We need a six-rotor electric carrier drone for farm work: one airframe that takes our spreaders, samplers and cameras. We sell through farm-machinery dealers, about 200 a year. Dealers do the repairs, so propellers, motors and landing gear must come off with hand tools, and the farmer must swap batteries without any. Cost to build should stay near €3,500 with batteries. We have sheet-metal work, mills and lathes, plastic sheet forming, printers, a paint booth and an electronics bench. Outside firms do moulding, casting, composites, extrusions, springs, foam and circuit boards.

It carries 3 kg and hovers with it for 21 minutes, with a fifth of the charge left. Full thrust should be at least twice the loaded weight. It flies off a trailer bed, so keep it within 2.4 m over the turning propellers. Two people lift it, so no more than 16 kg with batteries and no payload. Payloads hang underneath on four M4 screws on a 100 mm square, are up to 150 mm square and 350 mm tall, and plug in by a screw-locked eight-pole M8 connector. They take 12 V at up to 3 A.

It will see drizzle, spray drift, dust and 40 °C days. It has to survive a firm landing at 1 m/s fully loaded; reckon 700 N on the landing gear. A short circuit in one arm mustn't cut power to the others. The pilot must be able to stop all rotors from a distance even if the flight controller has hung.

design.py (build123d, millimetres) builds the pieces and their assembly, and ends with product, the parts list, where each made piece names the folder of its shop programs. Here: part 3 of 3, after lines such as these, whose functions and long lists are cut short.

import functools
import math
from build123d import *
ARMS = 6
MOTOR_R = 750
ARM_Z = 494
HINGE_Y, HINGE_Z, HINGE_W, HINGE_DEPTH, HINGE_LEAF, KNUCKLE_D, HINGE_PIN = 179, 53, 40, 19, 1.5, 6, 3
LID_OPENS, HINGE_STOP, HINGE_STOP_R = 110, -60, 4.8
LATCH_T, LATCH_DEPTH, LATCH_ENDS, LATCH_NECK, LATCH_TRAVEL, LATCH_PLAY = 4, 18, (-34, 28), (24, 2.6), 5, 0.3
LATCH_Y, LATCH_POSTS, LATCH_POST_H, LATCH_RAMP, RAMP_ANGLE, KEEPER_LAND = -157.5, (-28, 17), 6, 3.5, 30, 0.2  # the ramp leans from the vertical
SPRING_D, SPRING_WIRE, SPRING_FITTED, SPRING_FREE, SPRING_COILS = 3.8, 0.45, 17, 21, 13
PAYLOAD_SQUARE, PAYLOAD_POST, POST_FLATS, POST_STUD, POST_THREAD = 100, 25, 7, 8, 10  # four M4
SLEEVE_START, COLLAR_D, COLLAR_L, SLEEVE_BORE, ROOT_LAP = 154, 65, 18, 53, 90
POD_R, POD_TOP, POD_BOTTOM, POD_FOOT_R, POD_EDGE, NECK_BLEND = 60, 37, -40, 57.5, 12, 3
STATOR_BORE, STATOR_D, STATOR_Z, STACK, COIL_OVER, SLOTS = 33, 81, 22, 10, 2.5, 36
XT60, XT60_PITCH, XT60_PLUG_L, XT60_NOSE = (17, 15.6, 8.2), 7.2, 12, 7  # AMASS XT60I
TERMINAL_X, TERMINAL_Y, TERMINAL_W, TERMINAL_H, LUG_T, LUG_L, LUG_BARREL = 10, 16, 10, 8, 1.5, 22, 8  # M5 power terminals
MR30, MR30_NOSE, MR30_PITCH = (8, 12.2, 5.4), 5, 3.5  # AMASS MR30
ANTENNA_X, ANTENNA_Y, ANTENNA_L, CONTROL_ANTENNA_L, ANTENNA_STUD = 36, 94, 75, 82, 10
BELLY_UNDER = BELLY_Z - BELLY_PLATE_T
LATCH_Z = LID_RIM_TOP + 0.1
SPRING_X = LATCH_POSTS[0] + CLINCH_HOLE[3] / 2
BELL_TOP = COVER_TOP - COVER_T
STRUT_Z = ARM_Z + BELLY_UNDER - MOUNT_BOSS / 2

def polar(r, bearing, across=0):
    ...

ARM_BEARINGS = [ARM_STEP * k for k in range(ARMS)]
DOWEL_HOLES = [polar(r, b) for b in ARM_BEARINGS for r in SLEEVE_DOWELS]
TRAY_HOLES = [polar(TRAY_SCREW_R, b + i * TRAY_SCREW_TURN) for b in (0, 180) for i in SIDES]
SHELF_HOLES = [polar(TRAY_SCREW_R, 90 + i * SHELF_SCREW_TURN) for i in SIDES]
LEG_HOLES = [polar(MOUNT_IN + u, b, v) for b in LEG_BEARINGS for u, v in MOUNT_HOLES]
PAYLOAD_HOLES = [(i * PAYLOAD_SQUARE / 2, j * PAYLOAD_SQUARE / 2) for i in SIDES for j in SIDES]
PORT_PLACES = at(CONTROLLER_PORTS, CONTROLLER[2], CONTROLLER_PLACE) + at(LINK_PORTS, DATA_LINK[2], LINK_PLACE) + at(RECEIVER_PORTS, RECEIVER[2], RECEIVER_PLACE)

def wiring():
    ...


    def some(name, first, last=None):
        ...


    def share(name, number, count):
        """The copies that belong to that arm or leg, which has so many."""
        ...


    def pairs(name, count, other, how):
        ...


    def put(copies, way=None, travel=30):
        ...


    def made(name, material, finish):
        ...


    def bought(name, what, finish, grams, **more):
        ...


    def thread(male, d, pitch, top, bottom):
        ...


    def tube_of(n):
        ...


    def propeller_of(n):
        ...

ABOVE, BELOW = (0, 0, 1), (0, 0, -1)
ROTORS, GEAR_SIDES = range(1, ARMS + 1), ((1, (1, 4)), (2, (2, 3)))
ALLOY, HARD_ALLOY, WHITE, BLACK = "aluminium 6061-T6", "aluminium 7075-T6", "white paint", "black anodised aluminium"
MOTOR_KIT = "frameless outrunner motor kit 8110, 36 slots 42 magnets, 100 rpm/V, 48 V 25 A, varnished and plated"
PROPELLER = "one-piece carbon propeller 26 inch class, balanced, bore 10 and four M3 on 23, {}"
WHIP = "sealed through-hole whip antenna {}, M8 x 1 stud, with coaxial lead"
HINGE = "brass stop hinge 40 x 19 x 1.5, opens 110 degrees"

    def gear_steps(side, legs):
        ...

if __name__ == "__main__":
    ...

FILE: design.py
    def arm_steps(n):
        outward = (*polar(1, ARM_BEARINGS[n - 1]), 0)
        lower, upper = 2 * n - 1, 2 * n
        return [{"group": f"arm {n}", "steps": [put(f"Pod-{n}"), put(share("Pod insert", n, 4), ABOVE, 45), put(tube_of(n), [-v for v in outward], 45), put(f"Pod rivet-{n}", BELOW)]},
                put(f"@arm {n}", outward, ROOT_LAP + 10), put(f"Root rivet-{n}", BELOW),
                *({"put": [f"Arm bung-{k}"], "path": [[*polar(reach, ARM_BEARINGS[n - 1]), 0], [0, 0, 90]]} for k, reach in ((n, -28), (n + ARMS, POD_R))),
                put(f"Heat spreader-{n}", ABOVE, 80), put(f"Speed controller-{n}", ABOVE, 80), put(share("Controller screw", n, 2), ABOVE, 80),
                {"group": f"bell {n}", "steps": [put(f"Bell-{n}"), put(f"Magnet ring-{n}", BELOW), put(f"Shaft-{n}", ABOVE, 40)]},
                {"group": f"motor {n}", "steps": [
                    put(f"Motor base-{n}"), put(f"Stator pin-{n}", ABOVE), put([f"Bearing outer ring-{upper}", f"Bearing inner ring-{upper}"], BELOW), put(f"Stator-{n}", ABOVE),
                    put(f"@bell {n}", ABOVE, 40), *(put(f"{name}-{n}", BELOW) for name in ("Inner spacer", "Outer spacer", "Preload spring")),
                    put([f"Bearing outer ring-{lower}", f"Bearing inner ring-{lower}"], BELOW),
                    put(f"End washer-{n}", BELOW), put(f"End screw-{n}", BELOW), put(f"Motor plate-{n}", BELOW), put(share("Motor screw", n, 4), BELOW)]},
                {"put": [f"Motor plug-{n}"], "path": [[*polar(MR30_NOSE + 2, ARM_BEARINGS[n - 1]), 0], [0, 0, 80]]},  # on its leads, while the motor is held beside the pod
                put(f"@motor {n}", ABOVE, 50), put(share("Plate screw", n, 4), ABOVE, 50)]

    def propeller_steps(n):
        return [put(copies, ABOVE) for copies in (f"Motor cover-{n}", propeller_of(n), f"Propeller washer-{n}", share("Propeller screw", n, 4))]

    product = {
        "name": "Hexacopter for farm work",
        "yearly": 200,
        "pieces": {
            **made("Lower shell", "ASA", WHITE), **made("Upper shell", "ASA", WHITE), **made("Lid", "ASA", WHITE), **made("Lap strip", "ASA", "white plastic"),
            **made("Coaming", "ASA", "white plastic"), **made("Keeper", "stainless steel 303", "stainless steel"),
            **{k: v for name in ("Floor", "Rib", "Lower ring", "Upper ring", "Belly plate", "Socket shelf", "Lid rim", "Latch cover", "Backing plate", "Leg cross", "Leg mount",
                                 "Motor plate", "Motor base", "Bell", "Propeller washer") for k, v in made(name, ALLOY, BLACK).items()},
            **{k: v for name in ("Root sleeve", "Heat spreader", "Outer spacer", "Inner spacer", "End washer") for k, v in made(name, ALLOY, "aluminium").items()},
            **made("Arm tube", ALLOY, WHITE), "Nose arm tube": {"folder": "arm_tube", "material": ALLOY, "finish": "#e5141e paint"},
            **made("Strut", HARD_ALLOY, WHITE), **made("Skid", HARD_ALLOY, WHITE), **made("Brace", ALLOY, WHITE), **made("Tee", "PA6-GF30", "white plastic"),
            **made("Skid sleeve", "foam", "#3a2e28 foam"), **made("End ring", "rubber EPDM", "#a8281e rubber"), **made("Skid plug", "ASA", "white plastic"),
            **made("Pod", "PA6-GF30", WHITE), **made("Motor cover", "aluminium 5052-H32", WHITE), **made("Shaft", "stainless steel 303", "stainless steel"),
            **bought("Clockwise propeller", PROPELLER.format("clockwise"), "black plastic", 65, material="carbon fibre"),
            **bought("Anticlockwise propeller", PROPELLER.format("anticlockwise"), "black plastic", 65, material="carbon fibre"),
            **bought("Gasket", "self-adhesive lip seal profile 5 x 4.2, silicone 60 Shore A, 925 long, butt-joined", "grey rubber", 9, material="silicone"),
            **made("Tray", "aluminium 5052-H32", BLACK), **made("Arm bung", "foam", "black foam"), **made("End pad", "foam", "black foam"),
            **made("Pack pad", "foam", "black foam"), **made("Module pad", "foam", "grey foam"), **made("Stick pad", "foam", "grey foam"),
            **made("Latch", "PA12", "black plastic"), **made("Latch spring", "stainless steel 304", "stainless steel"),
            **made("Distribution board", "FR4", "black"),
            **bought("Stator", MOTOR_KIT, "copper", 125, material="electrical steel M270-35A"), **bought("Magnet ring", MOTOR_KIT, "nickel", 62, material="steel"),
            "Bearing outer ring": {"bought": "BEARING 6902"}, "Bearing inner ring": {"bought": "BEARING 6902"},
            **bought("Preload spring", "wave spring for a 28 bearing bore, free height 3, 90 N at 2", "stainless steel", 0.4, material="stainless spring steel 301"),
            **bought("Payload post", "hexagon spacer M4 x 25, male and female, 7 across flats", "stainless steel", 8, material="stainless steel 303",
                     threads=thread(True, 4, 0.7, POST_STUD, 0) + thread(False, 4, 0.7, POST_THREAD - PAYLOAD_POST, -PAYLOAD_POST)),
            **bought("Speed controller", "sensorless brushless speed controller 6S to 14S, 60 A, 100 V transistors, potted, aluminium case", BLACK, 62, material="aluminium"),
            **bought("Battery", "lithium polymer pack 6S 22.2 V 16 Ah 15C with protection board and thermistor", "#23364f plastic", 1950),
            **bought("Grommet", "rubber grommet for a 14 mm hole in 1.5 mm sheet", "black rubber", 0.5, material="rubber EPDM"),
            **bought("Strap", "hook-and-loop battery strap 20 x 500", "black fabric", 8, material="fabric"),
            **bought("Flight controller", "flight controller 5 V 2 W with damped gyros, accelerometers and barometer", "aluminium", 40),
            **bought("Data link", "telemetry and video link 2.4 GHz, 12 V 3 W", "aluminium", 45), **bought("Receiver", "radio control receiver 915 MHz with band filter and switch output, 5 V 0.4 W", "black plastic", 9),
            **bought("Regulator", "potted step-down regulator 100 V in; 5 V 3 A, 12 V 1 A and switched 12 V 3 A out, each limited", "#1f4fa0 plastic", 21),
            **bought("Satellite unit", "satellite receiver with compass 5 V 0.5 W", "black plastic", 32),
            **bought("Arm socket", "XT60I board socket 30 A, 60 A peak, with signal pin", "yellow plastic", 4), **bought("Arm plug", "XT60I cable plug 30 A, 60 A peak, with signal pin", "yellow plastic", 4),
            **bought("Motor plug", "MR30 plug, 3 poles 15 A, 30 A peak", "yellow plastic", 1.5), **bought("Coax plug", "MMCX plug", "brass", 0.5, material="brass"),
            **bought("Main fuse", "MIDI bolt-down fuse 58 V 150 A", "black plastic", 5),
            **bought("Pack socket", "QS8 panel socket, 2 poles 110 A, 180 A peak", "black plastic", 14), **bought("Pack plug", "QS8-S anti-spark plug, 2 poles 110 A, 180 A peak", "black plastic", 14),
            **bought("Power terminal", "press-fit power terminal M5, 16 pins, 180 A", "tin", 6, material="brass", threads=thread(False, 5, 0.8, TERMINAL_H, 0.5)),
            **bought("Ring lug", "ring lug M5 for 10 mm2", "tin", 4, material="copper"),
            **bought("Signal header", "JST PH header, 8 poles", "white plastic", 0.6), **bought("Signal plug", "JST PH plug, 8 poles", "white plastic", 0.5),
            **bought("Feed header", "JST XH header, 2 poles", "white plastic", 0.4), **bought("Feed plug", "JST XH plug, 2 poles", "white plastic", 0.3),
            **bought("Stop header", "JST PH header, 2 poles", "white plastic", 0.2), **bought("Stop plug", "JST PH plug, 2 poles", "white plastic", 0.2),
            **bought("Lead plug", "JST GH plug, 4 poles 1 A", "white plastic", 0.2), **bought("Throttle plug", "JST GH plug, 8 poles 1 A", "white plastic", 0.3),
            **bought("Supply plug", "JST PA latching plug, 4 poles 3 A", "white plastic", 0.4),
            **bought("Antenna", WHIP.format("2.4 GHz"), "black plastic", 9, threads=thread(True, 8, 1, ANTENNA_STUD, 0)),
            **bought("Control antenna", WHIP.format("915 MHz"), "black plastic", 9, threads=thread(True, 8, 1, ANTENNA_STUD, 0)),
            **bought("Root rivet", "blind rivet ISO 15977 3.2 x 8", "aluminium", 0.3, material="aluminium", set=True),
            **bought("Tee rivet", "blind rivet ISO 15977 3.2 x 8", "aluminium", 0.3, material="aluminium", set=True),
            **bought("Pod rivet", "blind rivet ISO 15977 3.2 x 8", "aluminium", 0.3, material="aluminium", set=True),
            **bought("Arming button", "sealed latching push button M8, one make contact, 5 V 50 mA", "stainless steel", 5, threads=thread(True, 8, 1, 0, -11)),
            **bought("Payload jack", "sealed screw-lock M8 panel socket IEC 61076-2-104, 8 poles 1.5 A, with leads", "nickel", 9, threads=thread(True, 8, 1, 0, -9)),
            "Panel nut": {"bought": "ISO4035 M8x1"},
            **bought("Hinge base", HINGE, "brass", 11, material="brass"), **bought("Hinge leaf", HINGE, "brass", 7, material="brass"),
            **{name: {"bought": size} for size, names in {
                "ISO7380 M3x5": ("Board screw", "Leaf screw", "Latch screw"), "ISO7380 M3x6": ("Sleeve screw", "Tray screw", "Socket screw"), "ISO7380 M3x16": ("Keeper screw",),
                "ISO7380 M3x8": ("Plate screw", "Hinge screw"), "ISO7380 M5x8": ("Terminal screw",), "ISO7380 M5x10": ("End screw",),
                "ISO4762 M4x10": ("Motor screw",), "ISO4762 M4x12": ("Leg screw",), "DIN137 M5": ("Terminal washer",), "TAPPING 2.9x13": ("Controller screw",),
                "CLINCH M3": ("Ring nut", "Tray nut", "Lid nut"), "CLINCH M4": ("Floor nut",), "STANDOFF M3x8": ("Board post",), "STANDOFF M3x6": ("Latch post",),
                "INSERT M3x6": ("Pod insert",), "ISO2338 3x6": ("Sleeve dowel",), "ISO2338 2x16": ("Stator pin",)}.items() for name in names},
            "Propeller screw": {"bought": "ISO4762 M3x16", "finish": "blackened steel"},
        },
        "bodies": {
            "frame": ["Lower shell-1"],
            **{f"rotor {n}": [f"{name}-{n}" for name in ("Bell", "Magnet ring", "Shaft", "Inner spacer", "End washer", "End screw", "Motor cover", "Propeller washer")]
               + share("Bearing inner ring", n, 2) + [propeller_of(n)] + share("Propeller screw", n, 4) for n in ROTORS},
            "lid": ["Lid-1", "Lid rim-1", "Hinge leaf-1", "Latch cover-1", "Latch spring-1", "Coaming-2", "Satellite unit-1", "Module pad-3"]
                   + [copy for name in ("Lid nut", "Leaf screw", "Latch post", "Latch screw") for copy in some(name, 1, 2)],
            "latch": ["Latch-1"],
        },
        # Every screw in a metal thread takes thread locker, but those of the terminals, which have spring washers; it is not listed as a join
        # Glues: epoxy on tubes, elastic polyurethane between metal and shell, retaining compound for 150 C in the motors, and their own adhesive on pads and gasket.
        # The floor is the regulator's heat sink: they are bonded with thermally conductive adhesive of 1 W/m K.
        # The gear is bolted to the belly while its epoxy is wet: the belly's holes place the mounts, and the skids' riveted tees clock the struts.
        # The arms are bonded for good, and the rivets clock them; hinge and latch are shut in the lid, which is changed whole by the hinge's two screws.
        "joins": [
            ["Upper shell-1", "Lower shell-1", "glue"], ["Floor-1", "Lower shell-1", "glue"], ["Belly plate-1", "Lower shell-1", "glue"], *pairs("Backing plate", 2, "Upper shell-1", "glue"),
            *(["Coaming-1", other, "glue"] for other in ("Upper ring-1", "Upper shell-1")), *(["Coaming-2", other, "glue"] for other in ("Lid rim-1", "Lid-1")),
            ["Gasket-1", "Upper shell-1", "glue"], ["Lid rim-1", "Lid-1", "glue"], ["Module pad-3", "Lid-1", "glue"], ["Satellite unit-1", "Module pad-3", "glue"],
            *(join for shell in ("Lower shell-1", "Upper shell-1") for name in ("Lap strip", "Root sleeve") for join in pairs(name, ARMS, shell, "glue")),
            *(join for other in ("Lower shell-1", "Floor-1", "Lower ring-1", "Upper ring-1") for join in pairs("Rib", ARMS, other, "glue")),
            *pairs("Floor nut", len(LEG_HOLES + PAYLOAD_HOLES), "Floor-1", "press"), *pairs("Board post", ARMS, "Floor-1", "press"), *pairs("Ring nut", len(TRAY_HOLES + SHELF_HOLES), "Lower ring-1", "press"),
            *pairs("Tray nut", 4, "Socket shelf-1", "press"), *pairs("Lid nut", 2, "Lid rim-1", "press"), *pairs("Latch post", 2, "Lid rim-1", "press"), *pairs("Pack pad", 2, "Tray-1", "glue"),
            ["Grommet-1", "Tray-1", "snap"], *pairs("End pad", 2, "Tray-1", "glue"),
            *(join for n in ROTORS for join in (
                [tube_of(n), f"Root sleeve-{n}", "glue"], [tube_of(n), f"Pod-{n}", "glue"], *([copy, f"Pod-{n}", "press"] for copy in share("Pod insert", n, 4)),
                *([copy, other, "press"] for k, ring in ((n, "Lower ring-1"), (n + ARMS, "Upper ring-1")) for copy in share("Sleeve dowel", k, 2) for other in (f"Root sleeve-{n}", ring)),
                [f"Arm bung-{n}", f"Root sleeve-{n}", "press"], [f"Arm bung-{n + ARMS}", f"Pod-{n}", "press"], [f"Stator pin-{n}", f"Motor base-{n}", "press"],
                [f"Bearing outer ring-{2 * n}", f"Motor base-{n}", "press"], *([copy, f"Shaft-{n}", "press"] for copy in share("Bearing inner ring", n, 2)),
                [f"Stator-{n}", f"Motor base-{n}", "glue"], [f"Magnet ring-{n}", f"Bell-{n}", "glue"], [f"Shaft-{n}", f"Bell-{n}", "press"],
                [f"Root rivet-{n}", f"Root sleeve-{n}", "stake"], [f"Pod rivet-{n}", f"Pod-{n}", "stake"], [f"Motor plug-{n}", f"Speed controller-{n}", "press"],
                [f"Arm socket-{n}", "Distribution board-1", "solder"], [f"Arm plug-{n}", f"Arm socket-{n}", "press"])),
            *(join for side, legs in GEAR_SIDES for n in legs for join in (
                [f"Strut-{n}", "Leg cross-1", "glue"], [f"Strut-{n}", f"Leg mount-{n}", "glue"], [f"Strut-{n}", f"Tee-{n}", "glue"], [f"Strut-{n}", f"Tee-{n + 4}", "glue"], [f"Brace-{side}", f"Tee-{n + 4}", "glue"],
                [f"Skid-{side}", f"Tee-{n}", "glue"], [f"Skid plug-{n}", f"Skid-{side}", "glue"], [f"Tee rivet-{n}", f"Skid-{side}", "stake"],
                *([copy, f"Skid-{side}", "press"] for copy in (f"Skid sleeve-{n}", f"End ring-{n}", f"End ring-{n + 4}")))),
            *pairs("Power terminal", 3, "Distribution board-1", "press"), *([copy, "Distribution board-1", "solder"] for copy in some("Stop header", 1, 2) + ["Signal header-1", "Feed header-1"]),
            *([f"Stop plug-{n}", f"Stop header-{n}", "press"] for n in (1, 2)),
            ["Throttle plug-1", "Flight controller-1", "press"], ["Supply plug-1", "Flight controller-1", "press"], ["Supply plug-2", "Regulator-1", "press"],

            ["Signal plug-1", "Signal header-1", "press"], ["Feed plug-1", "Feed header-1", "press"], *([f"Pack plug-{n}", f"Pack socket-{n}", "press"] for n in (1, 2)),
            *(join for foam, unit in (("Module pad-1", "Flight controller-1"), ("Module pad-2", "Data link-1"), ("Stick pad-1", "Receiver-1"))
              for join in ([foam, "Floor-1", "glue"], [unit, foam, "glue"])),
            ["Regulator-1", "Floor-1", "glue"],
            *([plug, unit, "press"] for unit, first, last in (("Flight controller-1", 1, 4), ("Data link-1", 5, 7), ("Receiver-1", 8, 9))
              for plug in some("Lead plug", first, last)),
            ["Coax plug-1", "Data link-1", "press"], ["Coax plug-2", "Receiver-1", "press"],
            *([f"Strap-{n}", other, "tie"] for n in (1, 2) for other in ("Tray-1", "Battery-1", "Battery-2")),
        ],
        "joints": [
            *({"name": f"rotor {n}", "type": "hinge", "on": "frame", "moves": f"rotor {n}", "at": [*polar(MOTOR_R, ARM_BEARINGS[n - 1]), ARM_Z + STATOR_Z],
               "axis": BELOW if n % 2 else ABOVE} for n in ROTORS),
            {"name": "lid", "type": "hinge", "on": "frame", "moves": "lid", "at": [0, HINGE_Y, ARM_Z + HINGE_Z], "axis": [-1, 0, 0], "range": [0, LID_OPENS],
             "after": {"latch": LATCH_TRAVEL}, "holds_by": ["Latch-1", "Keeper-1"]},
            {"name": "latch", "type": "slide", "on": "lid", "moves": "latch", "at": [0, LATCH_Y, ARM_Z + LATCH_Z + LATCH_T / 2], "axis": [-1, 0, 0], "range": [0, LATCH_TRAVEL]},
        ],
        "stops": [{"joint": "lid", "at": LID_OPENS, "between": ["Hinge leaf-1", "Hinge base-1"]}, {"joint": "lid", "at": 0, "between": ["Lid rim-1", "Gasket-1"]},
                  *({"joint": "latch", "at": end, "between": ["Latch-1", "Latch post-2"]} for end in (0, LATCH_TRAVEL))],
        "springs": [{"copy": "Latch spring-1", "from": ["lid", [SPRING_X, LATCH_Y, ARM_Z + LATCH_Z + LATCH_T / 2]],
                     "to": ["latch", [SPRING_X + SPRING_FITTED, LATCH_Y, ARM_Z + LATCH_Z + LATCH_T / 2]]}],
        # 100 rpm/V gives 0.095 N m/A: 1.4 N m at 15 A, 2.2 N m at 23 A; under its propeller 4000 rpm at 44.4 V, and 4200 on full packs.
        # A propeller lifts 27 N at 2660 rpm and 0.8 N m, which is hover with the payload, and 60 N at 4000 rpm and 1.8 N m.
        # Each bell, with its magnets, shaft and cover, is trimmed with putty to grade G6.3, as the propellers come: 0.5 N is left at hover. Balancing has no step of its own
        "drives": [{"joint": f"rotor {n}", "by": [f"Stator-{n}", f"Magnet ring-{n}"], "rated": 1.4, "peak": 2.2, "speed": 25200, "brake": False} for n in ROTORS],
        "tools": [{"on": "Payload post-1", "at": [0, 0, ARM_Z + BELLY_UNDER - PAYLOAD_POST], "payload_kg": 3}],
        "balances": True,
        # Main rail, 44.4 V, 36 A in hover and 138 A at peak torque: two packs in series, by 8 AWG through the anti-spark plugs and a 150 A fuse to the board's 180 A terminals.
        #   Each speed controller (60 A) takes 23 A at most through a 30 A fuse of its own, an XT60I and two 14 AWG wires: a short loses one rotor, and five fly on.
        #   It takes its throttle by the white lead, and drives its motor by three phase leads on an MR30.
        #   The motors have no brake and no encoder: the controllers commutate without sensors and let the rotors coast, so that nothing is fed back to the packs.
        #   The board's suppressor holds switching spikes to 82 V; capacitors, controllers and regulator bear 100 V.
        # The regulator is fed by the board through a 3 A fuse, and limits each output by itself:
        #   5 V 3 A, on a PA plug: flight controller, and from it receiver and satellite unit. A third core of this lead switches the payload's output.
        #   12 V 1 A: data link. 12 V 3 A, on a PA plug, off until the flight controller asks: payload jack, on two pairs of its poles.
        #   The jack's other poles bring a control pair (CAN or PWM) from the flight controller, and a video pair to the link.
        # Link (2.4 GHz) and receiver (915 MHz) each have a coaxial lead to their own antenna.
        # The signal lead brings six throttles to the board's gate, and the battery's voltage back to the flight controller.
        # Stop: the gate has its own 5 V from the main rail, and passes the throttles only while the arming button and the receiver's switch output both hold it open.
        #   Either of them, or a broken lead, shuts off every speed controller, whatever the flight controller does. The pack plugs isolate everything.
        #   The button is pressed with the rotors still; they are started and stopped by radio, from outside their circle.
        # Each thin lead has several cores and is drawn as one, and each arm's three run in a braided sleeve that is not drawn
        "cables": wiring(),
        "order": [
            put("Lower shell-1"),
            {"group": "floor", "steps": [put("Floor-1"), put(some("Floor nut", 1, len(LEG_HOLES + PAYLOAD_HOLES)), ABOVE), put(some("Board post", 1, ARMS), BELOW)]},
            put("@floor", ABOVE, 90), put(some("Lap strip", 1, ARMS), ABOVE), put(some("Rib", 1, ARMS), ABOVE, 90),
            # A six-spoke jig aims the sleeves while both rings are screwed on; the dowels' holes are then drilled and reamed through ring and sleeve together
            {"group": "spider", "steps": [
                put("Lower ring-1"), put(some("Ring nut", 1, len(TRAY_HOLES + SHELF_HOLES)), BELOW), put(some("Root sleeve", 1, ARMS), ABOVE), put(some("Sleeve screw", 1, ARMS), BELOW),
                put("Upper ring-1", ABOVE), put(some("Sleeve screw", ARMS + 1, 2 * ARMS), ABOVE),
                put(some("Sleeve dowel", len(DOWEL_HOLES) + 1, 2 * len(DOWEL_HOLES)), ABOVE), put(some("Sleeve dowel", 1, len(DOWEL_HOLES)), BELOW)]},
            put("@spider", ABOVE, 90), put("Coaming-1", ABOVE),
            {"group": "upper shell", "steps": [put("Upper shell-1"), put(some("Backing plate", 1, 2), BELOW, 60), *(put(copy, ABOVE) for copy in ("Keeper-1", "Keeper screw-1", "Gasket-1"))]},
            put("@upper shell", ABOVE, 60), put("Belly plate-1", BELOW),
            {"group": "gear", "steps": [put("Leg cross-1"), *(step for side, legs in GEAR_SIDES for step in gear_steps(side, legs))]},
            put("@gear", BELOW), put(some("Leg screw", 1, len(LEG_HOLES)), BELOW), put(some("Payload post", 1, len(PAYLOAD_HOLES)), BELOW),
            *(step for n in ROTORS for step in arm_steps(n)),
            put(["Arming button-1", "Payload jack-1", "Control antenna-1", "Antenna-1"], BELOW), put(some("Panel nut", 1, 4), ABOVE, 130),
            {"group": "board", "steps": [put("Distribution board-1"), put(some("Arm socket", 1, ARMS) + some("Power terminal", 1, 3) + some("Stop header", 1, 2) + ["Signal header-1", "Feed header-1"], ABOVE)]},
            put("@board", ABOVE, 130), put(some("Board screw", 1, ARMS), ABOVE, 130),
            *({"put": [f"Arm plug-{n}"], "path": [[*polar(XT60_NOSE + 3, ARM_BEARINGS[n - 1]), 0], [0, 0, 130]]} for n in ROTORS),
            put("Main fuse-1", ABOVE, 130),
            put(some("Module pad", 1, 2) + ["Stick pad-1"], ABOVE, 130), put(["Flight controller-1", "Data link-1", "Receiver-1", "Regulator-1"], ABOVE, 130),
            put(some("Lead plug", 1, len(PORT_PLACES)) + [copy for name in ("Coax plug", "Supply plug", "Stop plug") for copy in some(name, 1, 2)]
                + ["Throttle plug-1", "Signal plug-1", "Feed plug-1"], ABOVE, 130),
            {"group": "shelf", "steps": [put("Socket shelf-1"), put(some("Tray nut", 1, 4), BELOW), put(some("Pack socket", 1, 2), ABOVE), put(some("Socket screw", 1, 4), ABOVE)]},
            put(["@shelf"] + some("Ring lug", 1, 2), ABOVE, 130),
            *(put(copies, ABOVE, 130) for copies in (some("Tray screw", len(TRAY_HOLES) + 1, len(TRAY_HOLES + SHELF_HOLES)), some("Terminal washer", 1, 3), some("Terminal screw", 1, 3))),
            {"group": "tray", "steps": [put("Tray-1"), put(some("Pack pad", 1, 2) + ["Grommet-1"], ABOVE), put("End pad-1", (0, 1, 0)), put("End pad-2", (0, -1, 0))]},
            put("@tray", ABOVE, 110), put(some("Tray screw", 1, len(TRAY_HOLES)), ABOVE, 100),
            put(some("Battery", 1, 2), ABOVE, 100), {"put": some("Strap", 1, 2), "in_place": "threaded"}, put(some("Pack plug", 1, 2), ABOVE, 90),
            {"group": "lid rim", "steps": [put("Lid rim-1"), put(some("Lid nut", 1, 2) + some("Latch post", 1, 2), BELOW), put(["Hinge base-1", "Hinge leaf-1"], (0, 1, 0)), put(some("Leaf screw", 1, 2), ABOVE)]},
            put("@lid rim", ABOVE), put(some("Hinge screw", 1, 2), ABOVE),
            {"put": ["Latch-1"], "path": [[1 - LATCH_TRAVEL, 0, 0], [0, 0, 40]]}, put("Latch spring-1", ABOVE), put("Latch cover-1", ABOVE), put(some("Latch screw", 1, 2), ABOVE), put("Coaming-2", ABOVE),
            {"group": "lid", "steps": [put("Lid-1"), put("Module pad-3", BELOW, 50), put("Satellite unit-1", BELOW, 50)]}, put("@lid", ABOVE, 50),
            *(step for n in ROTORS for step in propeller_steps(n)),  # last, after the test run
        ],
        "show": [{"move": {"latch": LATCH_TRAVEL}, "seconds": 0.3}, {"move": {"lid": LID_OPENS}, "seconds": 1}, {"move": {"lid": 0}, "seconds": 1}, {"move": {"latch": 0}, "seconds": 0.3},
                 {"move": {f"rotor {n}": 300 for n in ROTORS}, "seconds": 1.2}, {"move": {f"rotor {n}": 2520 for n in ROTORS}, "seconds": 2.5, "steady": True}],
        "tolerances": {"together": [[ring, "Root sleeve"] for ring in ("Lower ring", "Upper ring")]},
        "carries": [{"on": some("Payload post", 1, len(PAYLOAD_HOLES)), "newtons": 30}],
        "spec": {"grams": 12000, "volts": 44.4, "watts": 1600, "run_hours": 0.35,
                 "loads": [{"on": "Bell-5", "newtons": 60, "way": ABOVE, "at": [*polar(MOTOR_R, ARM_BEARINGS[4]), ARM_Z + BELL_TOP]},  # one rotor's full thrust
                           {"on": "Leg cross-1", "newtons": 700, "way": BELOW, "at": [0, 0, STRUT_Z]}]},  # a firm landing, loaded, at 1 m/s
    }
